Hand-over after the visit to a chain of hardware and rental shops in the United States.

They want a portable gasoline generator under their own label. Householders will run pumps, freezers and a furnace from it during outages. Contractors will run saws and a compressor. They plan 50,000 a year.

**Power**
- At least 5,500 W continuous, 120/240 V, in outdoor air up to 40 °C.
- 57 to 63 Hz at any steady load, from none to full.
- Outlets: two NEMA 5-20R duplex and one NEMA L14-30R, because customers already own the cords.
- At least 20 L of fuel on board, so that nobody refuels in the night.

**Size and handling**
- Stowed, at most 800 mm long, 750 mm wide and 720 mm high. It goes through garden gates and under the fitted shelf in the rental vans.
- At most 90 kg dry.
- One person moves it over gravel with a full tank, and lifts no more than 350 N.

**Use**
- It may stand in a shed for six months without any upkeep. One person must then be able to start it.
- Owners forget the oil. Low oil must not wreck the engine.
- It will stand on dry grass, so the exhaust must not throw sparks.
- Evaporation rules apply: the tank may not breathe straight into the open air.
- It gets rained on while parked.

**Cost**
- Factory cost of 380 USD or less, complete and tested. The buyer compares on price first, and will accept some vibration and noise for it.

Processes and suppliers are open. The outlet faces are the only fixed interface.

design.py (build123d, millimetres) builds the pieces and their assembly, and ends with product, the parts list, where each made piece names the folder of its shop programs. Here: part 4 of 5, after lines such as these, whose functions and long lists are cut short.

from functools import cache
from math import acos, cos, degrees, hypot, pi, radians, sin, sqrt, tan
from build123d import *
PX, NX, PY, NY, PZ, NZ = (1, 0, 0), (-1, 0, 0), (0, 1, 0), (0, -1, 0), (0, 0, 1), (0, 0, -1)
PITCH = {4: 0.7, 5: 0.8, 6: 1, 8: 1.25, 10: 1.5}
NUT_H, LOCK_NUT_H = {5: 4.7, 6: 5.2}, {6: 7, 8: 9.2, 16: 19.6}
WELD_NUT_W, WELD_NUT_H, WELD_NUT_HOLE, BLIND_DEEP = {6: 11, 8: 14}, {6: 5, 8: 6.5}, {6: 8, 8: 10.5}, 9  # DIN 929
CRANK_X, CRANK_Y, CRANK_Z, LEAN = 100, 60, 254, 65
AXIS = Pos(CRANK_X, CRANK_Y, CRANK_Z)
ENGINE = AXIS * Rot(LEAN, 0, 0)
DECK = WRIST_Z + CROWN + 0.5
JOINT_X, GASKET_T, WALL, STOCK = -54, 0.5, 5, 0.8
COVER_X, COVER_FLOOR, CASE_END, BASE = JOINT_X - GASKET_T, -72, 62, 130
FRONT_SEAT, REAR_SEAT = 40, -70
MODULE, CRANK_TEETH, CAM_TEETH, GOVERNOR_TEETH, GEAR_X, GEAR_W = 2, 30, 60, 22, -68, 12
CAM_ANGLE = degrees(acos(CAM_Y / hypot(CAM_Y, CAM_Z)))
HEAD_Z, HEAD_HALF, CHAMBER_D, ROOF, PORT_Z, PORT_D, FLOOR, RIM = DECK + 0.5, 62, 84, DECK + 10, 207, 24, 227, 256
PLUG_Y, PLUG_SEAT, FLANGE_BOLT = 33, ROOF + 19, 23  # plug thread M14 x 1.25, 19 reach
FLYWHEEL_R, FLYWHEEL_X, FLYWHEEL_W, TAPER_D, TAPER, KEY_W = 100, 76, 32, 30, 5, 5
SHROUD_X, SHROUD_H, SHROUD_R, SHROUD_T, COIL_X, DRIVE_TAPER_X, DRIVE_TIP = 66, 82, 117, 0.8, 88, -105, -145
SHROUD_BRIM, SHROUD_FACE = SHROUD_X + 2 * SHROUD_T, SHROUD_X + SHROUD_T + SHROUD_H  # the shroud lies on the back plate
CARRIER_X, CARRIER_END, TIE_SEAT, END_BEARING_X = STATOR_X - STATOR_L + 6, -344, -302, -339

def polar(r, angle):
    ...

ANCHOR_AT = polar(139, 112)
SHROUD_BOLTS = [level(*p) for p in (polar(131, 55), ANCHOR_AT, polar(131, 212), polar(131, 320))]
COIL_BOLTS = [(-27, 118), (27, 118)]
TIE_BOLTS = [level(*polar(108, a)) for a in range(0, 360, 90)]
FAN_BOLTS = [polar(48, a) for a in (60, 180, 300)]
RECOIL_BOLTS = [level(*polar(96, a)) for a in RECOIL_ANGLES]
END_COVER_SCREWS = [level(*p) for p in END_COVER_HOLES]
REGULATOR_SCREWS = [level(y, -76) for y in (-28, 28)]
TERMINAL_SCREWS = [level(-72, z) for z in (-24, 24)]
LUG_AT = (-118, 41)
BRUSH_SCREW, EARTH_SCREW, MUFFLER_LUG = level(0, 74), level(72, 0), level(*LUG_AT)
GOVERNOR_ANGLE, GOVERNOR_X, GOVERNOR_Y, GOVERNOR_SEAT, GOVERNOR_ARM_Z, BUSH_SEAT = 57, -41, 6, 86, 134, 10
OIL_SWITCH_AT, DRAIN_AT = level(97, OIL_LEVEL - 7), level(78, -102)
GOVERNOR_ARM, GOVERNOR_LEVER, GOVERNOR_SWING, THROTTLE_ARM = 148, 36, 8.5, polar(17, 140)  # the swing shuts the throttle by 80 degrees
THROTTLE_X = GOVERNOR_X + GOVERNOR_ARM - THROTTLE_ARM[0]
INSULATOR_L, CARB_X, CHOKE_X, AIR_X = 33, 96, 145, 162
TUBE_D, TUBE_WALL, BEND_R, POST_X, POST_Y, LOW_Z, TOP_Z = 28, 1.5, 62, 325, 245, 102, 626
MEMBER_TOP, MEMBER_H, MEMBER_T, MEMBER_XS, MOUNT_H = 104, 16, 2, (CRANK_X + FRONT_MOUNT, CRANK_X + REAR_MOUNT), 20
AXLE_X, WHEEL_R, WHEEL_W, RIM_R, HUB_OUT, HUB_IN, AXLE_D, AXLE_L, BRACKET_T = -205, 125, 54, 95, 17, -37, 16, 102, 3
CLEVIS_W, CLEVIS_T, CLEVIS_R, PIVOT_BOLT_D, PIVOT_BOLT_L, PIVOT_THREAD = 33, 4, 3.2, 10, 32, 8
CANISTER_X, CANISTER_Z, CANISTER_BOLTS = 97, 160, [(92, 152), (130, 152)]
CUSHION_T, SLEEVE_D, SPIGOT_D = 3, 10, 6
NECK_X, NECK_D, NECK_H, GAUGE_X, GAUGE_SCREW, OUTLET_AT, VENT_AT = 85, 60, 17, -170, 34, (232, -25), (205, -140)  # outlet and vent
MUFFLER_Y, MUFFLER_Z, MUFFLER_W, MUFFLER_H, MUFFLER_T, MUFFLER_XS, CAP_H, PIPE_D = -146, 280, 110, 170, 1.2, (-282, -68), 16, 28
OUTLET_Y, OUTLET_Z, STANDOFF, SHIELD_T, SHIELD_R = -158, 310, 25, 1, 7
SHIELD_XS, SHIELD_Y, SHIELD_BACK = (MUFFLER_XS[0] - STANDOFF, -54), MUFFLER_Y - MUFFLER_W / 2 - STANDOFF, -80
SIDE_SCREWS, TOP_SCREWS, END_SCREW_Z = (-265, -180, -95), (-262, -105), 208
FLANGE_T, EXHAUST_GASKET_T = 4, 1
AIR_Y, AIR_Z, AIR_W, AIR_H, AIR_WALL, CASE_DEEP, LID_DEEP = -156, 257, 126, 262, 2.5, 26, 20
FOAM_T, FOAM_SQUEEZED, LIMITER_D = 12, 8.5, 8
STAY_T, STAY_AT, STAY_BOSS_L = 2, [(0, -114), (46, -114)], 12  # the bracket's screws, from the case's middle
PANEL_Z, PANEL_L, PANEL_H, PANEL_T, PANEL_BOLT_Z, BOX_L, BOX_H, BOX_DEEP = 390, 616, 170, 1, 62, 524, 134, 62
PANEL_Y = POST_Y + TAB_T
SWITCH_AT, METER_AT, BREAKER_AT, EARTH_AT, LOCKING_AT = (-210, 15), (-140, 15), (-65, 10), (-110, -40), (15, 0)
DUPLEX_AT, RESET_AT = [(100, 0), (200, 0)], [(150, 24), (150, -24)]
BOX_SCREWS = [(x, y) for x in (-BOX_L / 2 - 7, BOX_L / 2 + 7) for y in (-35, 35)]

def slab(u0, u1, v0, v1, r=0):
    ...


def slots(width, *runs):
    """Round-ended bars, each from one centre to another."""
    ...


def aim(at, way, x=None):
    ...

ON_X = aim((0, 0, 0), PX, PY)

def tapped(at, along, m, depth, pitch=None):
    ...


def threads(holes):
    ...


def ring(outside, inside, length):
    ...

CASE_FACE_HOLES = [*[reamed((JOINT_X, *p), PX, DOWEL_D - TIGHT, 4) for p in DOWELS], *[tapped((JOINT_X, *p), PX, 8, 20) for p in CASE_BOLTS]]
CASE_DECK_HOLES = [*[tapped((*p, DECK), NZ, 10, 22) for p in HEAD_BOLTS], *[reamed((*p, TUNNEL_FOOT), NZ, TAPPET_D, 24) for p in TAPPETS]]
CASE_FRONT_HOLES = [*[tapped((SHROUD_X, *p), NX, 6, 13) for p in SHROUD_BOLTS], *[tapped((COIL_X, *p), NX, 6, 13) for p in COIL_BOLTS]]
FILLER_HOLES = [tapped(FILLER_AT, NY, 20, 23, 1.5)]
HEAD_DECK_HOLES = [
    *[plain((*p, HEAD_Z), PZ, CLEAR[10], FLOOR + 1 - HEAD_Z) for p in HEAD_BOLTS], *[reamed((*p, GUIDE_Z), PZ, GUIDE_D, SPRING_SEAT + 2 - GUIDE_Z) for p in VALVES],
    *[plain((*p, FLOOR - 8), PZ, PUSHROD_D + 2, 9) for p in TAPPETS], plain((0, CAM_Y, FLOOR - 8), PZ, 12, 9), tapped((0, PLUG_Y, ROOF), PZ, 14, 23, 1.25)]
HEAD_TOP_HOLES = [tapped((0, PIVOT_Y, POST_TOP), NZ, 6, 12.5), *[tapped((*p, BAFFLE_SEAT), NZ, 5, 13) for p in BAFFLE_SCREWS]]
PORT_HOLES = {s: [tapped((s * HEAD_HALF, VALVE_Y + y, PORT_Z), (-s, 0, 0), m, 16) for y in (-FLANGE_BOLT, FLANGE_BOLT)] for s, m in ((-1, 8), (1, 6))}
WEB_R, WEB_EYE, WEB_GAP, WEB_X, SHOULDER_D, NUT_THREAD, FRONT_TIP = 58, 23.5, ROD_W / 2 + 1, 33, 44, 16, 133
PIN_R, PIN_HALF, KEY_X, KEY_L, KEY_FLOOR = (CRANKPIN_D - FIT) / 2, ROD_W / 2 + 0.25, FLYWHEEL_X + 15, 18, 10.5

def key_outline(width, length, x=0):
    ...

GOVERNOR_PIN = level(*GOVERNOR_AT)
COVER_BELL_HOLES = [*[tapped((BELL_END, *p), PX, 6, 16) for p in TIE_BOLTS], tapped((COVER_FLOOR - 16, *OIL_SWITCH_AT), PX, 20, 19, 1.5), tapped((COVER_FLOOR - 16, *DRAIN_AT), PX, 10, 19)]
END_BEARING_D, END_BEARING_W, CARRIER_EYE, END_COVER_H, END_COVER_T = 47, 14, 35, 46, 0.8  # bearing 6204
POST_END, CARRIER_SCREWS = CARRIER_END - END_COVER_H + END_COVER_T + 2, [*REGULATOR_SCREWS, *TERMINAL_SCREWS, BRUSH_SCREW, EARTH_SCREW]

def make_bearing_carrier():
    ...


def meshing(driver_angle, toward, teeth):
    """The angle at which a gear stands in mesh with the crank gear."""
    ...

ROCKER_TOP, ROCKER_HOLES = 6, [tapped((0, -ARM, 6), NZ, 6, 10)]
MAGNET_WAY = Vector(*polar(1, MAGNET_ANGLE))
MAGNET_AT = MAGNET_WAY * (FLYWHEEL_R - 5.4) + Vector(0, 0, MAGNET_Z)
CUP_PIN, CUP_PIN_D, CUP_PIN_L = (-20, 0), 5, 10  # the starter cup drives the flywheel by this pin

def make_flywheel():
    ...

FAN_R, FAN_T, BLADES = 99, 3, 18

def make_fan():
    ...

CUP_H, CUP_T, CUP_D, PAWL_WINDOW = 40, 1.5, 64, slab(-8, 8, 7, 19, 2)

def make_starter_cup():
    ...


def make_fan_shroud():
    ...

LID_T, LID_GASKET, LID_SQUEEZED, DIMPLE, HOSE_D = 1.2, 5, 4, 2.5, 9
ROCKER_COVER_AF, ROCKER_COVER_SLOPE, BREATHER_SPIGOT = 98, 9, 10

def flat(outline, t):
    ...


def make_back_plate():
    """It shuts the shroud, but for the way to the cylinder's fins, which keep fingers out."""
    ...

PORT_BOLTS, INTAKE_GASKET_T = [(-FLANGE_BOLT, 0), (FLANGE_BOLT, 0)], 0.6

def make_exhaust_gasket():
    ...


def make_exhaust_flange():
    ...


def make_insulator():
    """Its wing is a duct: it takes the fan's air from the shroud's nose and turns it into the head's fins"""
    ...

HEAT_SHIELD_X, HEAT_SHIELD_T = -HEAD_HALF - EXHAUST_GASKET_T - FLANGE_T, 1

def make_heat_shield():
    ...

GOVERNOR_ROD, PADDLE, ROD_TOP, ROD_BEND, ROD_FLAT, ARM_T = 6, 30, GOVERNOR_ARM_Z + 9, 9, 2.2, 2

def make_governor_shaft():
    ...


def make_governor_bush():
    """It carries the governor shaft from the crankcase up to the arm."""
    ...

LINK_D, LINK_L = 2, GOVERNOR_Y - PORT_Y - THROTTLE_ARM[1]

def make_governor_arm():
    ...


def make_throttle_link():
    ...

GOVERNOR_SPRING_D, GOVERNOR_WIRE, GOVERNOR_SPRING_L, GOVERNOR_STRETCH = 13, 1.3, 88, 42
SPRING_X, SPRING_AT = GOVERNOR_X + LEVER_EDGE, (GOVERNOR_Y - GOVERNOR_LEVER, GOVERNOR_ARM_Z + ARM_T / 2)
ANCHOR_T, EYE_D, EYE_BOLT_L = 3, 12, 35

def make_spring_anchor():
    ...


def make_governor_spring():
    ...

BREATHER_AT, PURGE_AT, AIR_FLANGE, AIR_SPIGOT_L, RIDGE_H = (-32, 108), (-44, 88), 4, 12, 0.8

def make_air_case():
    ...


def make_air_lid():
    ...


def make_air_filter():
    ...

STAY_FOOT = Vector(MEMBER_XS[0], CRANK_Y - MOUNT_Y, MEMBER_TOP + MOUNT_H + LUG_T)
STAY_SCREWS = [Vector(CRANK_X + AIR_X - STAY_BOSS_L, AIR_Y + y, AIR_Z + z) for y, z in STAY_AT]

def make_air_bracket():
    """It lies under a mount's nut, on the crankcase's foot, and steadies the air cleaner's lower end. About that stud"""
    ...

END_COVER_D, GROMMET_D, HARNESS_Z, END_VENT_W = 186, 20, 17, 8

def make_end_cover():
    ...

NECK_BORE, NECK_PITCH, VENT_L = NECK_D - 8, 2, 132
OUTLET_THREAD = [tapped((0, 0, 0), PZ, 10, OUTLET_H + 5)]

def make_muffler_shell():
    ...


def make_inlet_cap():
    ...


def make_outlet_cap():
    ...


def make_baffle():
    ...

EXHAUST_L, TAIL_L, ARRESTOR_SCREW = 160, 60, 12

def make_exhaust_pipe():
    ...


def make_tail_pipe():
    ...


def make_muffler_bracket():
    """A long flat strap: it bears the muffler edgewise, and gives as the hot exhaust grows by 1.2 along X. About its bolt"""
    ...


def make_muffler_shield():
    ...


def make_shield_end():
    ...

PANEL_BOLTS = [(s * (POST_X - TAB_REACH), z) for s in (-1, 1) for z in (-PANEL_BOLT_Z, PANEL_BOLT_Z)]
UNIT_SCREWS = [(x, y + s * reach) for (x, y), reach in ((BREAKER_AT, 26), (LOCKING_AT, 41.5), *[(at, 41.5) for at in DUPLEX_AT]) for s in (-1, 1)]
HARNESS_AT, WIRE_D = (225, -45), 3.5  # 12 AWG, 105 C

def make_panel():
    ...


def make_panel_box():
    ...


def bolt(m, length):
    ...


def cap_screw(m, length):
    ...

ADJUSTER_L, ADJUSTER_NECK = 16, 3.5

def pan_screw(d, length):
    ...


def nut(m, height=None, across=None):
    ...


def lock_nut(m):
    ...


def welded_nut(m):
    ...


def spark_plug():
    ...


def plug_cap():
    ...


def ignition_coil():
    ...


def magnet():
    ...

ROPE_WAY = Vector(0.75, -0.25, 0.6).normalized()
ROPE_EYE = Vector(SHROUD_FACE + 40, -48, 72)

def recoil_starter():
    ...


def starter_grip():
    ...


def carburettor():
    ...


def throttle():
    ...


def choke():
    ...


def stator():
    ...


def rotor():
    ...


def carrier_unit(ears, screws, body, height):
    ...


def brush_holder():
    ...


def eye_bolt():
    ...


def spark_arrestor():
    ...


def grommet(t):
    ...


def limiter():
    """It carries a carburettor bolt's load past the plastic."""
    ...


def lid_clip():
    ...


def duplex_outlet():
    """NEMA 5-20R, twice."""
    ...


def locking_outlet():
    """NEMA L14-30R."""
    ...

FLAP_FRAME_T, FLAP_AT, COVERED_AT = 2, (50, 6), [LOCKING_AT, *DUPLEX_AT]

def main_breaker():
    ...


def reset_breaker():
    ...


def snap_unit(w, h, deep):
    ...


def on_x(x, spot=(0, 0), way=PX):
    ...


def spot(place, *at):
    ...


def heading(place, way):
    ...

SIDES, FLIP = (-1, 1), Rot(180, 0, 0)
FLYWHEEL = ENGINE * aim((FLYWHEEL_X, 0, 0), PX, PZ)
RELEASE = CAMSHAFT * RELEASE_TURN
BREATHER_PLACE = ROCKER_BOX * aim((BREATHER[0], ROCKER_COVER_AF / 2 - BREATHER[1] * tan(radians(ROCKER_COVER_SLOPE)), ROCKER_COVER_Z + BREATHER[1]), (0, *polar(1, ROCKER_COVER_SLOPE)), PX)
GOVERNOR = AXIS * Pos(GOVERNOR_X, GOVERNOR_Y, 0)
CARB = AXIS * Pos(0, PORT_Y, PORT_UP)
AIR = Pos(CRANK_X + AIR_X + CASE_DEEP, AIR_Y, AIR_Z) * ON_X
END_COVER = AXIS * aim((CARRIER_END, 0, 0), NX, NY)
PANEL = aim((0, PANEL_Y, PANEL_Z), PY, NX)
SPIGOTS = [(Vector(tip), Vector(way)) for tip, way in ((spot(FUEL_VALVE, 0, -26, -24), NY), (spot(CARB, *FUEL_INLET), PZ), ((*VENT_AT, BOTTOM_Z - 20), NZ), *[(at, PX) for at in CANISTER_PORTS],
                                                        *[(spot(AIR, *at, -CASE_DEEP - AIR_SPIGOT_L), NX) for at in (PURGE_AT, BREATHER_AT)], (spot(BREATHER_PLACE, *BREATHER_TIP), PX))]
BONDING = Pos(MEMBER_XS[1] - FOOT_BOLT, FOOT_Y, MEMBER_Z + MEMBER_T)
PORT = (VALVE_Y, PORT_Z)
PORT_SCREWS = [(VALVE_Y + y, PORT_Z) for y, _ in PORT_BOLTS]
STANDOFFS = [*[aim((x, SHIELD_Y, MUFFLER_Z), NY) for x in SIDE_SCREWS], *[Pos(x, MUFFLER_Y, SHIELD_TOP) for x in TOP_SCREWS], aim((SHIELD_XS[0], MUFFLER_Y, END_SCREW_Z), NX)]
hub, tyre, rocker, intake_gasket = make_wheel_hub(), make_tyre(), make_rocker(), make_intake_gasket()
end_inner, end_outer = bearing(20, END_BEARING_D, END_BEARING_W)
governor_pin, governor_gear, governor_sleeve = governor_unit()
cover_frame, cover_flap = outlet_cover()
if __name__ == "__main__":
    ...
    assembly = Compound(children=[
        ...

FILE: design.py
        ENGINE * Pos(0, PLUG_Y, PLUG_SEAT) * spark_plug(),  # Spark plug-1
        ENGINE * Pos(0, PLUG_Y, PLUG_SEAT) * plug_cap(),  # Plug cap-1
        ENGINE * Pos(0, 0, KEY_FLOOR) * flat(key_outline(KEY_W, KEY_L, KEY_X), KEY_W),  # Flywheel key-1
        FLYWHEEL * make_flywheel(),  # Flywheel-1
        FLYWHEEL * aim(MAGNET_AT, MAGNET_WAY) * magnet(),  # Magnet-1
        FLYWHEEL * Pos(0, 0, FLYWHEEL_W) * make_fan(),  # Fan-1
        *[FLYWHEEL * Pos(*at, FLYWHEEL_W + FAN_T) * bolt(6, 12) for at in FAN_BOLTS],  # Fan bolt
        FLYWHEEL * Pos(*CUP_PIN, FLYWHEEL_W + CUP_T - CUP_PIN_L) * ring(CUP_PIN_D, 3, CUP_PIN_L),  # Cup pin-1
        FLYWHEEL * Pos(0, 0, FLYWHEEL_W + CUP_H) * FLIP * make_starter_cup(),  # Starter cup-1
        FLYWHEEL * Pos(0, 0, FLYWHEEL_W + CUP_T) * lock_nut(NUT_THREAD),  # Flywheel nut-1
        ENGINE * ignition_coil(),  # Ignition coil-1
        *[on_x(COIL_X + 14, at) * bolt(6, 25) for at in COIL_BOLTS],  # Coil bolt
        on_x(SHROUD_X) * make_back_plate(),  # Back plate-1
        on_x(SHROUD_BRIM) * make_fan_shroud(),  # Fan shroud-1
        *[on_x(SHROUD_BRIM + ANCHOR_T * (k == 1), at) * bolt(6, 12) for k, at in enumerate(SHROUD_BOLTS)],  # Shroud bolt
        *[on_x(SHROUD_FACE - SHROUD_T, at, NX) * welded_nut(6) for at in RECOIL_BOLTS],  # Shroud nut
        AXIS * recoil_starter(),  # Recoil starter-1
        AXIS * aim(ROPE_EYE, ROPE_WAY, ROPE_WAY.cross(Vector(PZ))) * starter_grip(),  # Starter grip-1
        *[on_x(SHROUD_FACE + 2, at) * bolt(6, 10) for at in RECOIL_BOLTS],  # Starter bolt
        on_x(REAR_SEAT, GOVERNOR_PIN) * governor_pin,  # Governor pin-1
        on_x(REAR_SEAT, GOVERNOR_PIN) * Rot(0, 0, meshing(CAM_ANGLE, GOVERNOR_ANGLE - LEAN, GOVERNOR_TEETH)) * governor_gear,  # Governor gear-1
        on_x(REAR_SEAT, GOVERNOR_PIN) * governor_sleeve,  # Governor sleeve-1
        GOVERNOR * Pos(0, 0, GOVERNOR_SEAT) * make_governor_bush(),  # Governor bush-1
        GOVERNOR * make_governor_shaft(),  # Governor shaft-1
        GOVERNOR * Pos(0, 0, GOVERNOR_ARM_Z) * make_governor_arm(),  # Governor arm-1
        *[GOVERNOR * Pos(0, 0, GOVERNOR_ARM_Z + z) * nut(6) for z in (-NUT_H[6], ARM_T)],  # Arm nut
        GOVERNOR * Pos(GOVERNOR_ARM, 0, GOVERNOR_ARM_Z) * make_throttle_link(),  # Throttle link-1
        *[GOVERNOR * Pos(GOVERNOR_ARM, y, GOVERNOR_ARM_Z - 0.9) * ring(9.5, LINK_D, 0.6) for y in (0, -LINK_L)],  # Link clip
        AXIS * Pos(SHROUD_BRIM, *ANCHOR_AT) * ON_X * make_spring_anchor(),  # Spring anchor-1
        AXIS * Pos(SPRING_X + GOVERNOR_SPRING_L + EYE_D / 2, *SPRING_AT) * ON_X * eye_bolt(),  # Speed screw-1
        *[AXIS * Pos(SHROUD_BRIM + x, *SPRING_AT) * ON_X * nut(5) for x in (-NUT_H[5], ANCHOR_T)],  # Speed nut
        AXIS * Pos(SPRING_X, *SPRING_AT) * ON_X * make_governor_spring(),  # Governor spring-1
        *[on_x(x - (INTAKE_GASKET_T - GASKET_T) / 2, PORT) * intake_gasket for x in (HEAD_HALF, CARB_X - GASKET_T, AIR_X - GASKET_T)],  # Intake gasket
        on_x(HEAD_HALF + GASKET_T, PORT) * make_insulator(),  # Insulator-1
        CARB * carburettor(),  # Carburettor-1
        CARB * Pos(THROTTLE_X, 0, 0) * throttle(),  # Throttle-1
        CARB * Pos(CHOKE_X, 0, 0) * choke(),  # Choke-1
        *[on_x(AIR_X + AIR_WALL, at) * limiter() for at in PORT_SCREWS],  # Limiter
        *[on_x(AIR_X + AIR_WALL + 1, at) * bolt(6, 115) for at in PORT_SCREWS],  # Carburettor bolt
        AIR * make_air_case(),  # Air case-1
        AIR * Pos(0, 0, -FOAM_SQUEEZED) * make_air_filter(),  # Air filter-1
        AIR * make_air_lid(),  # Air lid-1
        Pos(STAY_FOOT) * make_air_bracket(),  # Air bracket-1
        *[aim(at, NX) * Pos(0, 0, STAY_T) * pan_screw(4.2, 13) for at in STAY_SCREWS],  # Air bracket screw
        *[AIR * aim((8 * s, s * (AIR_H / 2 + AIR_FLANGE - 1.2), 0), (-s, 0, 0), (0, s, 0)) * lid_clip() for s in SIDES],  # Lid clip
        AXIS * rotor(),  # Rotor-1
        AXIS * stator(),  # Stator-1
        ENGINE * make_bearing_carrier(),  # Bearing carrier-1
        on_x(END_BEARING_X) * end_outer,  # End bearing-1
        on_x(END_BEARING_X) * end_inner,  # End bearing inner ring-1
        on_x(END_BEARING_X, way=NX) * ring(28, 10.5, 4),  # Rotor washer-1
        on_x(END_BEARING_X - 4, way=NX) * bolt(10, 220),  # Rotor bolt-1
        *[on_x(TIE_SEAT, at, NX) * bolt(6, 170) for at in TIE_BOLTS],  # Tie bolt
        AXIS * brush_holder(),  # Brush holder-1
        ENGINE * carrier_unit(slots(12, REGULATOR_SCREWS), REGULATOR_SCREWS, slab(-21, 21, -84, -40, 5), 28),  # Regulator-1
        ENGINE * carrier_unit(slots(14, TERMINAL_SCREWS), TERMINAL_SCREWS, slab(-80, -62, -17, 17, 2), 12),  # Terminal block-1
        *[on_x(CARRIER_END - (0.6 if at == EARTH_SCREW else 4), at, NX) * bolt(5, 12) for at in CARRIER_SCREWS],  # Carrier screw
        on_x(CARRIER_END, EARTH_SCREW, NX) * ring(10, 5.3, 0.6),  # Earth washer-1
        END_COVER * make_end_cover(),  # End cover-1
        *[on_x(POST_END - END_COVER_T, at, NX) * bolt(5, 12) for at in END_COVER_SCREWS],  # End cover screw
        on_x(-HEAD_HALF, PORT, NX) * make_exhaust_gasket(),  # Exhaust gasket-1
        on_x(HEAT_SHIELD_X, PORT) * make_exhaust_flange(),  # Exhaust flange-1
        on_x(HEAT_SHIELD_X + FLANGE_T - 1, PORT, NX) * make_exhaust_pipe(),  # Exhaust pipe-1
        ENGINE * make_heat_shield(),  # Heat shield-1
        *[on_x(HEAT_SHIELD_X - HEAT_SHIELD_T, at, NX) * ring(14.8, 8.1, 2) for at in PORT_SCREWS],  # Exhaust washer
        *[on_x(HEAT_SHIELD_X - HEAT_SHIELD_T - 2, at, NX) * cap_screw(8, 20) for at in PORT_SCREWS],  # Exhaust bolt
        Pos(0, MUFFLER_Y, MUFFLER_Z) * make_muffler_shell(),  # Muffler shell-1
        Pos(MUFFLER_XS[1] - CAP_H - 1, MUFFLER_Y, MUFFLER_Z) * ON_X * make_inlet_cap(),  # Inlet cap-1
        Pos(SIDE_SCREWS[1] - 30, MUFFLER_Y, MUFFLER_Z) * ON_X * make_baffle(),  # Baffle-1
        aim((MUFFLER_XS[0] + CAP_H + 1, MUFFLER_Y, MUFFLER_Z), NX, NY) * make_outlet_cap(),  # Outlet cap-1
        Pos(SHIELD_XS[0] + 1, OUTLET_Y, OUTLET_Z) * ON_X * make_tail_pipe(),  # Tail pipe-1
        Pos(SHIELD_XS[0] + 1, OUTLET_Y, OUTLET_Z) * ON_X * spark_arrestor(),  # Spark arrestor-1
        Pos(SHIELD_XS[0] + 1 + ARRESTOR_SCREW, OUTLET_Y, OUTLET_Z + PIPE_D / 2) * pan_screw(4.2, 9.5),  # Arrestor screw-1
        AXIS * Pos(CARRIER_X - 12 - BRACKET_T, *LUG_AT) * ON_X * make_muffler_bracket(),  # Muffler bracket-1
        on_x(CARRIER_X - 12 - BRACKET_T, MUFFLER_LUG, NX) * bolt(8, 16),  # Muffler bolt-1
        *[at * FLIP * ring(12, 6, STANDOFF) for at in STANDOFFS],  # Standoff
        Pos() * make_muffler_shield(),  # Muffler shield-1
        Pos() * make_shield_end(),  # Shield end-1
        *[at * Pos(0, 0, SHIELD_T) * bolt(6, 12) for at in STANDOFFS],  # Shield bolt
        PANEL * make_panel(),  # Panel-1
        PANEL * FLIP * make_panel_box(),  # Panel box-1
        *[PANEL * Pos(*at, PANEL_T) * pan_screw(4.2, 13) for at in BOX_SCREWS],  # Box screw
        *[PANEL * Pos(*at, PANEL_T) * bolt(6, 12) for at in PANEL_BOLTS],  # Panel bolt
        PANEL * Pos(*SWITCH_AT, PANEL_T) * snap_unit(19, 12.7, 17),  # Run switch-1
        PANEL * Pos(*METER_AT, PANEL_T) * snap_unit(56, 28, 24),  # Meter-1
        PANEL * Pos(*BREAKER_AT) * main_breaker(),  # Main breaker-1
        PANEL * Pos(*LOCKING_AT) * locking_outlet(),  # Locking outlet-1
        *[PANEL * Pos(*at) * duplex_outlet() for at in DUPLEX_AT],  # Duplex outlet
        *[PANEL * Pos(*at, PANEL_T) * cover_frame for at in COVERED_AT],  # Outlet cover
        *[PANEL * Pos(*at, PANEL_T) * cover_flap for at in COVERED_AT],  # Outlet flap

        *[PANEL * Pos(*at, PANEL_T + FLAP_FRAME_T * (k > 1)) * pan_screw(4, 8) for k, at in enumerate(UNIT_SCREWS)],  # Unit screw
        *[PANEL * Pos(*at) * reset_breaker() for at in RESET_AT],  # Reset breaker
        *[PANEL * Pos(*at, PANEL_T) * nut(10, 4) for at in RESET_AT],  # Reset nut
        PANEL * Pos(*EARTH_AT) * FLIP * bolt(6, 20),  # Earth stud-1
        PANEL * Pos(*EARTH_AT, PANEL_T) * ring(11, 6.4, 0.7),  # Stud washer-1
        *[PANEL * Pos(*EARTH_AT, PANEL_T + 0.7 + k * NUT_H[6]) * nut(6) for k in (0, 1)],  # Earth nut

        END_COVER * aim((0, END_COVER_D / 2 - 0.8, HARNESS_Z), PY) * grommet(1.2),  # Cover grommet-1
        PANEL * Pos(*HARNESS_AT, 2.5 - BOX_DEEP) * grommet(2.5),  # Box grommet-1
        BONDING * ring(15, 8.4, 0.8),  # Bonding washer-1
        BONDING * Pos(0, 0, 0.8) * bolt(8, 16),  # Bonding bolt-1
        BONDING * Pos(0, 0, -MEMBER_T) * FLIP * lock_nut(8),  # Bonding nut-1
        *[aim(tip - way * 9, way) * ring(HOSE_D + 1.4, SPIGOT_D, 6) for tip, way in SPIGOTS[:6]],  # Hose clip
        *[aim(tip - way * 9, way) * ring(BREATHER_SPIGOT + 4.4, BREATHER_SPIGOT, 6) for tip, way in SPIGOTS[6:]],  # Breather clip
    ])

    def made(material, finish, *names, **words):
        return {n: {"folder": n.lower().replace(" ", "_"), "material": material, "finish": finish, **words} for n in names}

    def bought(what, *names, **words):
        return {n: {"bought": what, **words} for n in names}

    def unit(what, finish, material, grams, *names, **words):
        return bought(what, *names, finish=finish, material=material, grams=grams, **words)

    def thread(male, d, pitch, start, end, at=(0, 0)):
        return {"male": male, "d": d, "pitch": pitch, "from": (*at, start), "to": (*at, end)}

    def weld_nut(m, *names):
        return unit(f"DIN 929 weld nut M{m}", "black paint", "steel", m**3 / 100, *names, threads=[thread(False, m, PITCH[m], 0, WELD_NUT_H[m])])

    def unit_threads(reach):
        return [thread(False, 4, 0.7, 0, -10, (0, s * reach)) for s in SIDES]

    def copies(name, *numbers):
        """Name-1 to Name-n for one number, else those listed."""
        return [f"{name}-{k}" for k in (range(1, numbers[0] + 1) if len(numbers) == 1 else numbers)]

    def put(what, way, travel=60, **words):
        return {"put": [what] if isinstance(what, str) else what, "from": tuple(way), "travel": travel, **words}

    def led(what, *moves):
        return {"put": [what] if isinstance(what, str) else what, "path": [tuple(m) for m in moves]}

    def group(name, first, *steps):
        return {"group": name, "steps": [{"put": [first]}, *steps]}

    def joined(how, host, *guests):
        return [[g, host, how] for g in guests]

    def hinge(name, on, at, axis, **words):
        return {"name": name, "type": "hinge", "on": on, "moves": name, "at": at, "axis": axis, **words}

    def slide(name, at, axis, reach, **words):
        return {"name": name, "type": "slide", "on": "frame", "moves": name, "at": at, "axis": tuple(axis), "range": reach, **words}

    def lead(d, finish, *points):
        """A wire or hose through (place, direction) pairs."""
        return {"d": d, "finish": finish, "through": [["frame", tuple(at), tuple(way)] for at, way in points]}

    def off(k):
        """A hose's way from the root of a spigot to its tip."""
        tip, way = SPIGOTS[k]
        return [(tip - way * 11, way), (tip, way)]

    def onto(k):
        return [(at, -way) for at, way in off(k)[::-1]]

    def tag(at, deep, x=0, y=0):
        """A terminal on the back of a unit in the panel."""
        return Vector(spot(PANEL, at[0] + x, at[1] + y, -deep))

    def in_box(a, b):
        """Along the back of the panel box, to a terminal."""
        way = Vector(b.X - a.X, 0, b.Z - a.Z).normalized()
        return [*[((x, PANEL_Y - 52, z), way) for x, _, z in (a + (b - a) * k for k in (0.1, 0.9))], (b, PY)]

    def jumpers(colour, *tags):
        return [lead(WIRE_D, f"{colour} plastic", (a, NY), *in_box(a, b)) for a, b in zip(tags, tags[1:])]

    def harness(colour, start, end):
        """From the alternator's end, through the conduit, to the panel."""
        return lead(WIRE_D, f"{colour} plastic", (start, NX), *CONDUIT, *in_box(tag(HARNESS_AT, BOX_DEEP), end))

    def end_face(out, y, z):
        return spot(AXIS, CARRIER_END - out, y, z)

    BLACK, BLUE, PLASTIC, ALLOY, STEEL = "#141414 paint", "#1c3a9a paint", "#161616 plastic", "aluminium", "steel"
    OUT, IN = Vector(0, *polar(1, 90 + LEAN)), Vector(0, *polar(-1, 90 + LEAN))  # along the cylinder
    ABOVE, BELOW = Vector(0, *polar(1, LEAN)), Vector(0, *polar(-1, LEAN))  # across it
    GAS, CHAMBER = {1: "exhaust", 2: "intake"}, spot(ENGINE, 0, 20, (DECK + ROOF) / 2)
    PIECES = {
        **made("mild steel S235", BLACK, "Hoop", "Top bar", "Side rail", "End rail", "Cross member", "Frame tab", "Axle bracket", "Handle bracket", "Handle stop", "Handle", "Canister plate", "Foot"),
        **made("mild steel S235", BLACK, "Filler neck", "Vent pipe", "Exhaust flange", "Exhaust pipe", "Tail pipe", "Muffler bracket"),
        **made("steel DC01", BLACK, "Tank top", "Tank bottom", "Muffler shell", "Inlet cap", "Outlet cap", "Baffle", "Muffler shield", "Shield end", "Panel", "Air baffle", "Air bracket"),
        **made("steel DC01", BLUE, "End cover", "Fan shroud", "Back plate"),
        **made("steel DC01", "zinc steel", "Rocker cover", "Heat shield", "Starter cup", "Governor arm", "Spring anchor"),
        **made("mild steel S235", "zinc steel", "Governor shaft"),
        **made("stainless steel 304", "stainless steel", "Throttle link"),
        **made("cold-heading steel C10C", "blackened steel", "Axle pin"),
        **made("cold-heading steel C10C", BLACK, "Outlet nut"),
        **made("PP", PLASTIC, "Wheel hub", "Air case", "Air lid"),
        **made("ABS V0", "#1c4fa8 plastic", "Panel box"),
        **made("PA6-GF30", PLASTIC, "Fan"),
        **made("bakelite", PLASTIC, "Insulator"),
        **made("rubber NR", "black rubber", "Tyre", "Foot pad"),
        **made("rubber EPDM", "black rubber", "Grip"),
        **made("rubber FKM", "black rubber", "Rocker cover gasket", "Intake gasket"),
        **made("foam", "grey foam", "Air filter"),  # oiled, fuel-proof polyester foam
        **made("card", "grey card", "Case gasket"),  # oil-proof fibre sheet
        **made("copper", "copper", "Exhaust gasket"),
        **made("stainless spring steel 301", "dark grey paint", "Head gasket", flexible=True),
        **made("aluminium A380", ALLOY, "Crankcase", "Crankcase cover", "Bearing carrier"),
        **made("aluminium A356", ALLOY, "Cylinder head", "Piston"),
        **made("aluminium 6061-T6", ALLOY, "Connecting rod", "Rod cap"),
        **made("cast iron", "cast iron", "Liner", "Flywheel"),
        **made("steel C45", STEEL, "Crankshaft", "Camshaft", "Pushrod"),
        **made("case-hardening steel 16MnCr5", STEEL, "Piston pin", "Tappet", "Rocker shaft", "Spring retainer", "Release lever"),
        **made("stainless steel 420", STEEL, "Valve"),
        **made("sintered steel", STEEL, "Crank gear", "Cam gear", "Cam lobe", "Rocker", "Valve seat", "Valve guide", "Release collar"),
        **made("brass C360", "brass", "Governor bush"),
        **made("spring steel", STEEL, "Valve spring", "Governor spring", "Release spring"),
        # Hexagon bolts that go into a tapped hole or a weld nut come with a locking patch, DIN 267-27
        **bought("ISO4017 M5x12", "Carrier screw", "End cover screw", "Baffle screw"),
        **bought("ISO4017 M6x10", "Starter bolt"),
        **bought("ISO4017 M6x12", "Gauge bolt", "Rail bolt", "Canister bolt", "Rocker cover bolt", "Fan bolt", "Shroud bolt", "Shield bolt", "Panel bolt"),
        **bought("ISO4017 M6x20", "Tank bolt", "Pad bolt", "Earth stud"),
        **bought("ISO4017 M6x25", "Coil bolt"),
        **unit("engine bolt M6 x 115, class 8.8", "zinc steel", "steel", 28, "Carburettor bolt", threads=[thread(True, 6, 1, -91, -115)]),
        **unit("alternator tie bolt M6 x 170, class 8.8", "zinc steel", "steel", 40, "Tie bolt", threads=[thread(True, 6, 1, -146, -170)]),
        **bought("ISO4017 M8x16", "Foot bolt", "Muffler bolt", "Bonding bolt"),
        **unit("hexagon bolt M10 x 1.25 x 220, class 10.9", "zinc steel", "steel", 145, "Rotor bolt", threads=[thread(True, 10, 1.25, -185, -220)]),
        **bought("ISO4762 M8x20", "Exhaust bolt"),
        **bought("ISO4762 M8x35", "Rod bolt"),
        **bought("ISO4762 M8x40", "Cover bolt"),
        **bought("ISO4762 M10x75", "Head bolt"),
        **unit("DIN 7349 washer M10, hardened", "blackened steel", "steel", 13, "Head washer"),
        **unit("ISO 8752 spring pin 5 x 10", "blackened steel", "spring steel", 1, "Cup pin"),  # drawn closed, as fitted
        **unit("ISO 8752 spring pin 3 x 16", "blackened steel", "spring steel", 0.6, "Release post"),
        **unit("valve adjusting screw M6 x 16 with a 4.5 ball end, hardened", "blackened steel", "steel", 3, "Adjuster", threads=[thread(True, 6, 1, ADJUSTER_NECK, ADJUSTER_L)]),
        **bought("ISO7045 M4x8", "Unit screw"),
        **bought("TAPPING 4.2x13", "Box screw", "Air bracket screw"),
        **bought("TAPPING 4.2x9.5", "Arrestor screw"),
        **bought("ISO4032 M5", "Speed nut"),
        **bought("ISO4032 M6", "Arm nut", "Earth nut"),
        **bought("ISO7040 M6", "Pad nut"),
        **bought("ISO7040 M8", "Foot nut", "Lower mount nut", "Upper mount nut", "Bonding nut"),
        **bought("ISO10511 M16x1.5", "Flywheel nut"),
        **unit("DIN 444 LB eye bolt M5 x 35", "zinc steel", "steel", 8, "Speed screw", threads=[thread(True, 5, 0.8, 8, EYE_BOLT_L)]),
        **bought("ISO4035 M6", "Jam nut"),
        **unit("panel nut M10 x 1", "nickel", "brass", 3, "Reset nut", threads=[thread(False, 10, 1, 0, 4)]),
        **weld_nut(6, "Tab nut", "Rail nut", "Shroud nut"), **weld_nut(8, "Pivot nut"),
        **unit("blind weld nut M6 with a ring projection, fuel tight", "black paint", "steel", 6, "Gauge nut", threads=[thread(False, 6, 1, 0, BLIND_DEEP)]),
        **unit("weld standoff M6 x 25", BLACK, "steel", 16, "Standoff", threads=[thread(False, 6, 1, 0, STANDOFF)]),
        **unit("shoulder screw 10 x 32, M8 x 8, with locking patch", "blackened steel", "steel", 34, "Pivot bolt", threads=[thread(True, 8, 1.25, -PIVOT_BOLT_L, -PIVOT_BOLT_L - PIVOT_THREAD)]),
        **unit("copper sealing washer 6 x 12 x 1.5", "copper", "copper", 1, "Rocker cover washer"),
        **bought("ISO7089 M16", "Wheel washer"),
        **unit("ISO 7093 washer M6", "zinc steel", "steel", 3, "Tank washer", "Pad washer"),
        **unit("DIN 6340 washer M10", "zinc steel", "steel", 12, "Rotor washer"),
        **unit("DIN 6797 toothed washer M5", "zinc steel", "spring steel", 0.2, "Earth washer"),
        **unit("DIN 6797 toothed washer M6", "zinc steel", "spring steel", 0.3, "Stud washer"),
        **unit("rubber washer 20 x 9.5 x 3.5", "black rubber", "rubber NBR", 1, "Tank cushion"),
        **unit("steel spacer 10 x 6.4 x 8", "zinc steel", "steel", 3, "Tank sleeve"),
        **unit("flanged steel sleeve 8 x 6.4 x 2.5", "zinc steel", "steel", 1, "Limiter"),
        **unit("spring hose clip 9", "zinc steel", "spring steel", 1, "Hose clip"),  # drawn in one with the wall of the hose that it squeezes
        **unit("spring hose clip 13", "zinc steel", "spring steel", 2, "Breather clip"),
        **unit("push-on retaining clip for 2 mm rod", "blackened steel", "spring steel", 0.2, "Link clip", flexible=True),
        **unit("DIN 127 spring washer M8", "zinc steel", "spring steel", 2, "Exhaust washer"),
        **unit("DIN 6797 toothed washer M8", "zinc steel", "spring steel", 0.6, "Bonding washer"),
        **unit("hollow dowel 10 x 10 for M8", STEEL, "steel", 2, "Dowel"),
        **bought("DIN6799 7", "Shaft clip"),
        **unit("split collet for 8 mm stems, one groove, hardened", STEEL, "steel", 1, "Valve keeper"),
        **unit("DIN 6885 key 3 x 3 x 8", STEEL, "steel", 0.5, "Timing key"),
        **unit("DIN 6885 key 5 x 5 x 18", STEEL, "steel", 4, "Flywheel key"),
        **unit("DIN 472 circlip 20", STEEL, "spring steel", 1, "Pin clip", flexible=True),
        **unit("hairpin clip 2.5 for 16 mm pins", "zinc steel", "spring steel", 3, "Hairpin clip", flexible=True),
        **unit("spring clip 6 mm", "blackened steel", "spring steel", 1, "Lid clip", flexible=True),
        **unit("piston ring 90 x 2", "cast iron", "cast iron", 13, "Piston ring", flexible=True),  # top, scraper and oil ring, drawn alike
        **unit("ball bearing 6207 C3", STEEL, "steel", 145, "Main bearing", "Main bearing inner ring"),
        **bought("BEARING 6204", "End bearing", "End bearing inner ring"),
        **unit("shaft seal 35 x 52 x 8", "black rubber", "rubber NBR", 15, "Oil seal"),  # drawn as fitted, without the oversize of its skin and lip
        **unit("oil filler plug M20 x 1.5 with seal and dipstick", "yellow plastic", "PA6", 14, "Oil filler plug", threads=[thread(True, 20, 1.5, 0, -14)]),
        **unit("low-oil float switch M20 x 1.5 with seal, earthing through its thread", "brass", "brass", 70, "Oil switch", threads=[thread(True, 20, 1.5, 0, -14)]),  # it earths the magneto while the dipper still dips
        **unit("crankcase breather with reed and oil-separating gauze", PLASTIC, "PA6-GF30", 10, "Breather"),
        **unit("all-steel roll-over float vent for fuel tanks", "stainless steel", "stainless steel", 25, "Vent valve"),
        **unit("push-in rubber buffer 14 x 3.5", "black rubber", "rubber EPDM", 1, "Handle buffer"),
        **unit("push-in rubber plug for tube 25 x 1.5", "black rubber", "rubber EPDM", 5, "Handle plug"),
        **unit("drain plug M10 with seal", "zinc steel", "steel", 18, "Drain plug", threads=[thread(True, 10, 1.5, 0, -14)]),
        **unit("spark plug M14 x 1.25, 19 reach, gap 0.75", "white ceramic", "steel", 50, "Spark plug", threads=[thread(True, 14, 1.25, 0, -19)]),
        **unit("spark plug cap, 90 degrees", "black rubber", "silicone", 8, "Plug cap"),
        **unit("transistor magneto coil", PLASTIC, "steel", 280, "Ignition coil"),
        **unit("neodymium magnet 16 x 5, one pole outward, M4 stud with locking patch", "nickel", "steel", 8, "Magnet", threads=[thread(True, 4, 0.7, 0, -6)]),
        **unit("recoil starter with rope and grip", PLASTIC, "steel", 450, "Recoil starter"),
        **unit("recoil starter with rope and grip", PLASTIC, "PA6", 40, "Starter grip"),
        **unit("float carburettor, 24 mm bore, with detented choke", ALLOY, "aluminium", 380, "Carburettor"),
        **unit("float carburettor, 24 mm bore, with detented choke", "brass", "brass", 20, "Throttle", "Choke"),
        **unit("flyweight governor, 22 teeth, 85 N at 4,900 rpm", STEEL, "steel", 5, "Governor pin", "Governor sleeve"),
        **unit("flyweight governor, 22 teeth, 85 N at 4,900 rpm", STEEL, "steel", 110, "Governor gear"),
        **unit("wound rotor, two poles, 5.5 kW, with slip rings and fan", "copper", "steel", 11000, "Rotor"),
        **unit("wound stator 204 mm, 120/240 V 60 Hz 5.5 kW", "grey paint", "steel", 18000, "Stator"),
        **unit("brush holder with two carbon brushes", PLASTIC, "PBT-GF30", 30, "Brush holder"),
        **unit("automatic voltage regulator 5.5 kW, potted", PLASTIC, "PBT-GF30", 180, "Regulator"),
        **unit("terminal block, four poles, 250 V 40 A", PLASTIC, "bakelite", 40, "Terminal block"),
        **unit("rubber mount 36 x 20, M8", "black rubber", "steel", 70, "Mount", threads=[thread(True, 8, 1.25, 0, -15), thread(True, 8, 1.25, MOUNT_H, MOUNT_H + 18)]),
        **unit("carbon canister 600 ml, vented, with two M6 inserts", PLASTIC, "PA6", 420, "Canister", threads=threads([tapped((x, BRACKET_T / 2 - POST_Y, z), PY, 6, 12) for x, z in CANISTER_BOLTS])),
        **unit("fuel cap M60 x 2 with gasket", PLASTIC, "PA6", 70, "Fuel cap", threads=[thread(False, NECK_D, NECK_PITCH, 0, -11)]),
        **unit("float fuel gauge with gasket", PLASTIC, "PA6", 60, "Fuel gauge"),
        **unit("quarter-turn fuel valve M10 with seal and strainer", "zinc", "zinc", 60, "Fuel valve", threads=[thread(True, 10, 1.5, 0, 8)]),
        **unit("quarter-turn fuel valve M10 with seal and strainer", PLASTIC, "zinc", 15, "Fuel valve lever"),
        **unit("rocker switch 250 V 6 A, snap-in", "red plastic", "PA6", 5, "Run switch"),  # it only earths the magneto
        **unit("volt, frequency and hour meter 240 V, snap-in", PLASTIC, "ABS", 45, "Meter"),
        **unit("two-pole circuit breaker 240 V 23 A", PLASTIC, "bakelite", 140, "Main breaker", threads=unit_threads(26)),
        **unit("NEMA L14-30R outlet 120/240 V 30 A", PLASTIC, "PA6", 110, "Locking outlet", threads=unit_threads(41.5)),
        **unit("NEMA 5-20R duplex GFCI outlet 120 V 20 A", PLASTIC, "PA6", 120, "Duplex outlet", threads=unit_threads(41.5)),
        **unit("gasketed outlet cover with spring-shut flap, 83 mm screw pitch", PLASTIC, "PA6", 12, "Outlet cover"),
        **unit("gasketed outlet cover with spring-shut flap, 83 mm screw pitch", PLASTIC, "PA6", 13, "Outlet flap"),
        **unit("push-to-reset circuit breaker 120 V 20 A", PLASTIC, "bakelite", 20, "Reset breaker", threads=[thread(True, 10, 1, 0, 9)]),
        **unit("spark arrestor screen 25 mm", "blackened steel", "steel", 5, "Spark arrestor"),
        **unit("cable grommet 20", "black rubber", "rubber NBR", 3, "Cover grommet", "Box grommet"),
        **unit("grommet 20, oil and heat resistant", "black rubber", "rubber FKM", 3, "Breather grommet"),
    }
    for name, holes in (("Crankcase", CASE_FACE_HOLES + CASE_DECK_HOLES + CASE_FRONT_HOLES + FILLER_HOLES), ("Crankcase cover", COVER_BELL_HOLES), ("Rocker", ROCKER_HOLES), ("Outlet nut", OUTLET_THREAD),
                        ("Cylinder head", HEAD_DECK_HOLES + HEAD_TOP_HOLES + PORT_HOLES[-1] + PORT_HOLES[1])):
        PIECES[name]["threads"] = threads(holes)

    # Wiring and hoses: two windings in series give 120/240 V, and the neutral is bonded to the frame
    CONDUIT = [(spot(END_COVER, 0, END_COVER_D / 2, HARNESS_Z), PZ), (spot(PANEL, *HARNESS_AT, -BOX_DEEP), PY)]
    POLES, STUD = [end_face(12, -71, z) for z in (-12, -4, 4, 12)], tag(EARTH_AT, 4)
    LINE, LOAD = [[tag(BREAKER_AT, 46, x, y) for x in (-9, 9)] for y in (20, -20)]
    TO_SWITCH = [CONDUIT[1], *in_box(tag(HARNESS_AT, BOX_DEEP), tag(SWITCH_AT, 16, -4))]
    CABLES = [
        *[lead(WIRE_D, "white plastic", (end_face(-28, -54, z), NX), (end_face(0, -41, z * 0.76), NX), (pole, PX)) for pole, z in zip(POLES, (-57, -51, 51, 57))],
        *[lead(2, "blue plastic", (end_face(-28, s * 54, -54), NX), (end_face(0, s * 41, -41), NX), (end_face(14, s * 21, -56), (0, -s, 0))) for s in SIDES],
        *[lead(2, "red plastic", (end_face(14, y, -40), PZ), (end_face(18, y, 26), PZ), (end_face(4, y, 42), PX)) for y in (-4, 4)],
        lead(WIRE_D, "white plastic", (POLES[1], NX), (POLES[2], PX)), lead(GROMMET_D - 6, PLASTIC, *CONDUIT),  # the neutral link, and the conduit that both grommets grip
        *[lead(2, "yellow plastic", (pole, NX), (end_face(22, -21, z), PY)) for pole, z in zip(POLES, (-50, -45))],  # the regulator senses one winding; the thin leads carry 3 A at most
        lead(WIRE_D, "green plastic", (end_face(4, 72, 0), NX), CONDUIT[0], (end_face(8, 22, 102), PY), (end_face(4, 100, 0), NZ), (spot(BONDING, 0, 0, 6), NZ)),  # the frame's own earth
        harness("black", POLES[0], LINE[0]), harness("red", POLES[3], LINE[1]), harness("white", POLES[1], tag(LOCKING_AT, 32, 0, -14)), harness("green", end_face(4, 72, 0), STUD),
        *[wire for s, load, reset, outlet, colour in zip(SIDES, LOAD, RESET_AT, DUPLEX_AT, ("black", "red")) for wire in (
            *jumpers(colour, tag(METER_AT, 23, 10 * s), load, tag(LOCKING_AT, 32, 14 * s), tag(reset, 30, 0, 7)), *jumpers(colour, tag(reset, 30, 0, -7), tag(outlet, 30, 12, 12)))],
        *jumpers("white", STUD, tag(LOCKING_AT, 32, 0, -14), *[tag(at, 30, -12, 12) for at in DUPLEX_AT]),
        *jumpers("green", tag(SWITCH_AT, 16, 4), STUD, tag(LOCKING_AT, 32, 0, 14), *[tag(at, 30, 0, -25) for at in DUPLEX_AT]),
        lead(2, "black plastic", (spot(ENGINE, COIL_X - 6, 6, 127.5), NX), (spot(ENGINE, 63, 24, 127.5), ABOVE), (spot(ENGINE, 63, 98, 127.5), ABOVE), (spot(AXIS, -120, 60, 150), NX), *TO_SWITCH),
        lead(2, "yellow plastic", (spot(ENGINE, COVER_FLOOR - 26, *OIL_SWITCH_AT), NX), (spot(AXIS, -160, 120, 0), PZ), *TO_SWITCH),
        lead(6, "black rubber", (spot(ENGINE, COIL_X - 6, 0, 135), NX), *[(spot(ENGINE, 56.5, y, 139), ABOVE) for y in (30, 88)], (spot(ENGINE, 30, 104, 215), OUT), (spot(ENGINE, 0, PLUG_Y + 28, PLUG_SEAT + 59), BELOW)),
        # Fuel, vapour, purge and breather hoses
        lead(HOSE_D, "black rubber", *off(0), *onto(1)),
        lead(HOSE_D, "black rubber", *off(2), ((VENT_AT[0] + 8, -215, 370), NZ), *onto(3)),
        lead(HOSE_D, "black rubber", *off(4), *onto(5)),
        lead(BREATHER_SPIGOT + 3, "black rubber", *off(7), *onto(6)),
        {"d": 4.5, "finish": "white fabric", "through": [[body, spot(AXIS, *(ROPE_EYE - ROPE_WAY * deep)), tuple(ROPE_WAY)] for body, deep in (("frame", 8), ("rope", 7))]},
    ]

    TAB_WAYS, CLIPS = [NX, NX, PX, PX, PY, PY, PY, PY], copies("Hose clip", 6) + copies("Breather clip", 2)

    ORDER = [
        *[group(f"tab {k}", f"Frame tab-{k}", put(f"Tab nut-{k}", -Vector(way), 20)) for k, way in enumerate(TAB_WAYS, 1)],
        *[group(f"rail {k}", f"Side rail-{k}", put(copies("Rail nut", k, k + 2), NZ, 8)) for k in (1, 2)],
        *[group(f"clevis {k}", f"Handle bracket-{k}", put(f"Pivot nut-{k}", NZ, 40)) for k in (1, 2)],
        {"put": ["Hoop-1"]}, put(copies("Top bar", 2), NX), put("Hoop-2", NX, 400),
        put(copies("Cross member", 2), NZ), put("@rail 1", NY), put("@rail 2", PY), put(copies("Axle bracket", 2), PZ), put("Canister plate-1", NY), put("Handle stop-1", NY),
        put("@clevis 1", PX, 80), put("@clevis 2", PX, 80), *[put(f"@tab {k}", way) for k, way in enumerate(TAB_WAYS, 1)],
        put("Handle buffer-1", PX, 20), put(copies("Mount", 4), PZ), put(copies("Lower mount nut", 4), NZ),
        group("crank", "Crankshaft-1", put("Timing key-5", OUT, 10), put("Crank gear-1", NX, 100), put(["Main bearing-1", "Main bearing inner ring-1"], PX, 110)),
        group("cam", "Camshaft-1", put(copies("Timing key", 4), IN, 10), put("Cam lobe-1", NX, 90), put("Cam lobe-2", PX), put("Release collar-1", NX), put("Release lever-1", NX, 70), put("Cam gear-1", NX),
              put("Release post-1", PX, 20), put("Release spring-1", heading(RELEASE, NY), 60)),

        group("rod", "Connecting rod-1", put(copies("Dowel", 3, 4), IN, 15)),
        group("piston", "Piston-1", {"put": copies("Piston ring", 3), "in_place": "opened"}, put("@rod", IN, 80), put("Piston pin-1", PX, 90), put("Pin clip-1", NX, 20), put("Pin clip-2", PX, 20)),
        group("cover", "Crankcase cover-1", put(["Main bearing-2", "Main bearing inner ring-2"], PX), put(["Governor pin-1", "Governor gear-1", "Governor sleeve-1"], PX)),
        group("head", "Cylinder head-1", put(copies("Valve seat", 2), IN), put(copies("Valve guide", 2), OUT), put(copies("Valve", 2), IN, 100), put(copies("Valve spring", 2), OUT), put(copies("Spring retainer", 2), OUT),
              *[led(copies("Valve keeper", k, k + 1), way * 5, OUT * 50) | {"aside": {c: tuple(IN * 6) for c in copies("Spring retainer", 2)}} for k, way in ((1, ABOVE), (3, BELOW))]),
        group("rocker cover", "Rocker cover-1", *[put(f"{name}-1", heading(BREATHER_PLACE, PZ), 25) for name in ("Breather grommet", "Breather")]),
        group("shroud", "Fan shroud-1", put(copies("Shroud nut", 3), NX, 100)),
        group("speed", "Speed screw-1", put("Speed nut-1", PX, 30)),
        group("muffler", "Muffler shell-1", put("Baffle-1", NX, 100), put("Inlet cap-1", PX), put("Outlet cap-1", NX), put("Exhaust pipe-1", PX, 80), put("Exhaust flange-1", PX), put("Tail pipe-1", NX, 80),
              put("Muffler bracket-1", PY), put(copies("Standoff", 3), NY), put(copies("Standoff", 4, 5), PZ), put("Standoff-6", NX)),
        group("shield", "Muffler shield-1", put("Shield end-1", NX)),
        group("generator", "Liner-1", put("Crankcase-1", IN, 130), put(copies("Dowel", 2), NX), put("Governor bush-1", PZ),
              led("Governor shaft-1", (0, 0, -92), (-60, 0, 0)), put("Arm nut-1", PZ), put("Governor arm-1", PZ), put("Arm nut-2", PZ),
              led(copies("Tappet", 2), IN * 42, (-120, 0, 0)), put("@crank", NX, 220, turn={"at": spot(AXIS, 0, 0, 0), "axis": PX, "angle": -20}), put("@piston", OUT, 180),
              led("Rod cap-1", IN * 19, IN * 74 + BELOW * 22, (-120, 0, 0)), led("Rod bolt-1", IN * 56, BELOW * 40, (-120, 0, 0)), led("Rod bolt-2", IN * 56, BELOW * 90, (-120, 0, 0)),
              put("@cam", NX, 150), put("Case gasket-1", NX, 120), put("@cover", NX, 130), put(copies("Cover bolt", 7), NX, 120),
              put("Oil seal-1", PX, 80), put("Oil seal-2", NX, 70), put(["Oil switch-1", "Drain plug-1"], NX, 80), put("Oil filler plug-1", ABOVE),
              put("Head gasket-1", OUT), put("@head", OUT), put(copies("Head washer", 4), OUT), put(copies("Head bolt", 4), OUT, 110), put("Air baffle-1", OUT, 130), put(copies("Baffle screw", 2), OUT),
              put(copies("Pushrod", 2), OUT, 190), put(copies("Rocker", 2), OUT), put("Rocker shaft-1", PX, 100), put(copies("Shaft clip", 2), OUT),
              put(copies("Adjuster", 2), OUT), put(copies("Jam nut", 2), OUT), put("Rocker cover gasket-1", OUT), put("@rocker cover", OUT), put("Rocker cover washer-1", OUT), put("Rocker cover bolt-1", OUT), put("Spark plug-1", OUT, 120), put("Plug cap-1", OUT),
              put("Back plate-1", PX, 80), put("Flywheel key-1", OUT, 20), put("Flywheel-1", PX, 70), put("Magnet-1", heading(FLYWHEEL, MAGNET_WAY), 15), put("Fan-1", PX), put(copies("Fan bolt", 3), PX), put("Cup pin-1", PX), put("Starter cup-1", PX), put("Flywheel nut-1", PX),
              put("Ignition coil-1", PX, 70), put(copies("Coil bolt", 2), PX), put("@shroud", PX, 100), put("Spring anchor-1", PX, 100), put(copies("Shroud bolt", 4), PX, 100), put("@speed", NX, 25), put("Speed nut-2", PX, 25),
              put(["Recoil starter-1", "Starter grip-1"], PX), put(copies("Starter bolt", 3), PX, 20),
              put("Intake gasket-1", PX, 150), put("Insulator-1", PX, 150), put("Intake gasket-2", PX, 120), put(["Carburettor-1", "Throttle-1", "Choke-1"], PX, 120), put("Intake gasket-3", PX), put("Air case-1", PX), put(copies("Limiter", 2), PX), put(copies("Carburettor bolt", 2), PX, 150),
              put("Air filter-1", PX), put("Air lid-1", PX), put("Lid clip-1", NZ, 20), put("Lid clip-2", PZ, 20), put("Throttle link-1", PZ, 20), put(copies("Link clip", 2), NZ, 5), put("Governor spring-1", PZ),
              put("Rotor-1", NX, 70), put(["End bearing-1", "End bearing inner ring-1"], NX), put("Rotor washer-1", NX), put("Rotor bolt-1", NX, 270), put("Stator-1", NX, 250), put("Bearing carrier-1", NX, 80), put(copies("Tie bolt", 4), NX, 260),
              led("Brush holder-1", (0, 0, 15), (-90, 0, 0)), put(["Regulator-1", "Terminal block-1", "Earth washer-1"], NX), put(copies("Carrier screw", 6), NX),
              put("Exhaust gasket-1", NX), put("@muffler", NX, 340), put("Muffler bolt-1", NX, 120), put("Heat shield-1", OUT), *[led(f"Exhaust {n}-{k}", (-22, 0, 0), way * 200) for n in ("washer", "bolt") for k, way in ((1, BELOW), (2, ABOVE))],
              put("Spark arrestor-1", NX), put("Arrestor screw-1", PZ), put("End cover-1", NX, 80), put("Cover grommet-1", PZ), put(copies("End cover screw", 2), NX), led("@shield", (-5, 0, 0), (0, 0, 260)),
              put(copies("Shield bolt", 3), NY), put(copies("Shield bolt", 4, 5), PZ), put("Shield bolt-6", NX)),
        led("@generator", (0, 0, 25), (0, 18, 0), (-720, 0, 0)), led("Air bracket-1", (0, 0, 13), (0, -260, 0)),
        led(copies("Upper mount nut", 2), (0, 0, 13), (250, 0, 0)), led(copies("Upper mount nut", 3, 4), (0, 0, 13), (-200, 0, 0)), put(copies("Air bracket screw", 2), NX, 20),
        led("Canister-1", (0, 20, 0), (-69, 0, 0), (0, 0, -200)), put(copies("Canister bolt", 2), NY),
        group("tank bottom", "Tank bottom-1", put("Outlet nut-1", NZ), put("Vent pipe-1", NZ, 160), put("Vent valve-1", PZ)),
        group("tank", "Tank top-1", put(copies("Gauge nut", 2), NZ, 90), put("Filler neck-1", PZ), put("@tank bottom", NZ, 100), put("Fuel gauge-1", PZ), put(copies("Gauge bolt", 2), PZ)),
        put(copies("Tank cushion", 4), PZ, 30), put("@tank", NX, 700), put(copies("Tank cushion", 5, 6, 7, 8), PZ, 30), put(copies("Tank sleeve", 4), PZ, 30),
        put(copies("Tank washer", 4), PZ, 30), put(copies("Tank bolt", 4), PZ, 30), put("Fuel cap-1", PZ), put(["Fuel valve-1", "Fuel valve lever-1"], NZ, 10),
        *[put(clip, way, 12) for clip, (_, way) in zip(CLIPS, SPIGOTS)],
        put("Bonding washer-1", PZ), put("Bonding bolt-1", PZ), put("Bonding nut-1", NZ),
        put("End rail-1", NX), put("End rail-2", PX), put(copies("Rail bolt", 2), NX), put(copies("Rail bolt", 3, 4), PX),
        group("panel", "Panel-1", put(["Run switch-1", "Meter-1", "Stud washer-1"], PY), put(["Main breaker-1", "Locking outlet-1", *copies("Duplex outlet", 2), *copies("Reset breaker", 2), "Earth stud-1"], NY),
              put([*copies("Outlet cover", 3), *copies("Outlet flap", 3)], PY),
              put([*copies("Unit screw", 8), *copies("Reset nut", 2), "Earth nut-1"], PY), put("Earth nut-2", PY), put("Panel box-1", NY), put("Box grommet-1", NY), put(copies("Box screw", 4), PY)),
        put("@panel", PY, 90), put(copies("Panel bolt", 4), PY),
        *[group(f"foot {k}", f"Foot-{k}", put(f"Foot pad-{k}", NZ), put(f"Pad washer-{k}", NZ), put(f"Pad bolt-{k}", NZ), put(f"Pad nut-{k}", PZ, 80)) for k in (1, 2)],
        put("@foot 1", NZ), put("@foot 2", NZ), put(copies("Foot bolt", 4), NZ, 90), *[led(copies("Foot nut", k, k + 2), (0, 0, 12), (x, 0, 0), (0, 0, -100)) for k, x in ((1, -60), (2, 60))],
        *[step for k, way in ((1, NY), (2, PY)) for step in (
            group(f"wheel {k}", f"Wheel hub-{k}", put(f"Tyre-{k}", -Vector(way), 70)), put(f"Wheel washer-{k}", way), put(f"@wheel {k}", way), put(f"Axle pin-{k}", way, 120), put(f"Hairpin clip-{k}", PX, 30))],
        group("handle", "Handle-1", {"put": ["Grip-1"], "along": "Handle-1"}, put(copies("Handle plug", 2), PZ, 20)), led("@handle", (0, 0, -35), (90, 0, 0)), put("Pivot bolt-1", PY, 45), put("Pivot bolt-2", NY, 45),
    ]

    product = {
        "name": "Portable gasoline generator, 5,500 W",
        "yearly": 50000,
        "pieces": PIECES,
        "bodies": {
            "frame": ["Hoop-1"],
            "crank": ["Crankshaft-1", "Crank gear-1", "Timing key-5", *copies("Main bearing inner ring", 2), "Flywheel key-1", "Flywheel-1", "Magnet-1", "Fan-1", *copies("Fan bolt", 3), "Cup pin-1", "Starter cup-1", "Flywheel nut-1",
                      "Rotor-1", "End bearing inner ring-1", "Rotor washer-1", "Rotor bolt-1"],
            "rod": ["Connecting rod-1", "Rod cap-1", *copies("Rod bolt", 2), *copies("Dowel", 3, 4)],
            "piston": ["Piston-1", "Piston pin-1", *copies("Pin clip", 2), *copies("Piston ring", 3)],
            "cam": ["Camshaft-1", "Cam gear-1", *copies("Cam lobe", 2), *copies("Timing key", 4), "Release collar-1", "Release post-1", "Release spring-1"], "release": ["Release lever-1"],
            **{f"{gas} {name.lower()}": [f"{name}-{k}"] for k, gas in GAS.items() for name in ("Tappet", "Pushrod")},
            **{f"{gas} rocker": [f"Rocker-{k}", f"Adjuster-{k}", f"Jam nut-{k}"] for k, gas in GAS.items()},
            **{f"{gas} valve": [f"Valve-{k}", f"Spring retainer-{k}", *copies("Valve keeper", k, k + 2)] for k, gas in GAS.items()},
            "governor": ["Governor gear-1"], "sleeve": ["Governor sleeve-1"], "arm": ["Governor shaft-1", "Governor arm-1", *copies("Arm nut", 2)], "link": ["Throttle link-1", *copies("Link clip", 2)], "throttle": ["Throttle-1"], "choke": ["Choke-1"],
            "rope": ["Starter grip-1"], "fuel": ["Fuel valve lever-1"], "handle": ["Handle-1", "Grip-1", *copies("Handle plug", 2)],
            "near wheel": ["Wheel hub-1", "Tyre-1"], "far wheel": ["Wheel hub-2", "Tyre-2"],
            **{f"flap {k}": [f"Outlet flap-{k}"] for k in (1, 2, 3)},
        },
        "joins": [
            # MIG welds on frame and muffler, projection welds on DIN 929 nuts; on the tank a seam weld, and unbroken welds round neck, outlet and vent pipe, leak tested
            ["Hoop-1", "Hoop-2", "weld"],
            *[j for hoop in copies("Hoop", 2) for j in joined("weld", hoop, *copies("Top bar", 2), *copies("Side rail", 2))],
            *joined("weld", "Hoop-1", "Cross member-1", *copies("Handle bracket", 2), "Handle stop-1", "Canister plate-1", *copies("Frame tab", 3, 4, 5, 6)),
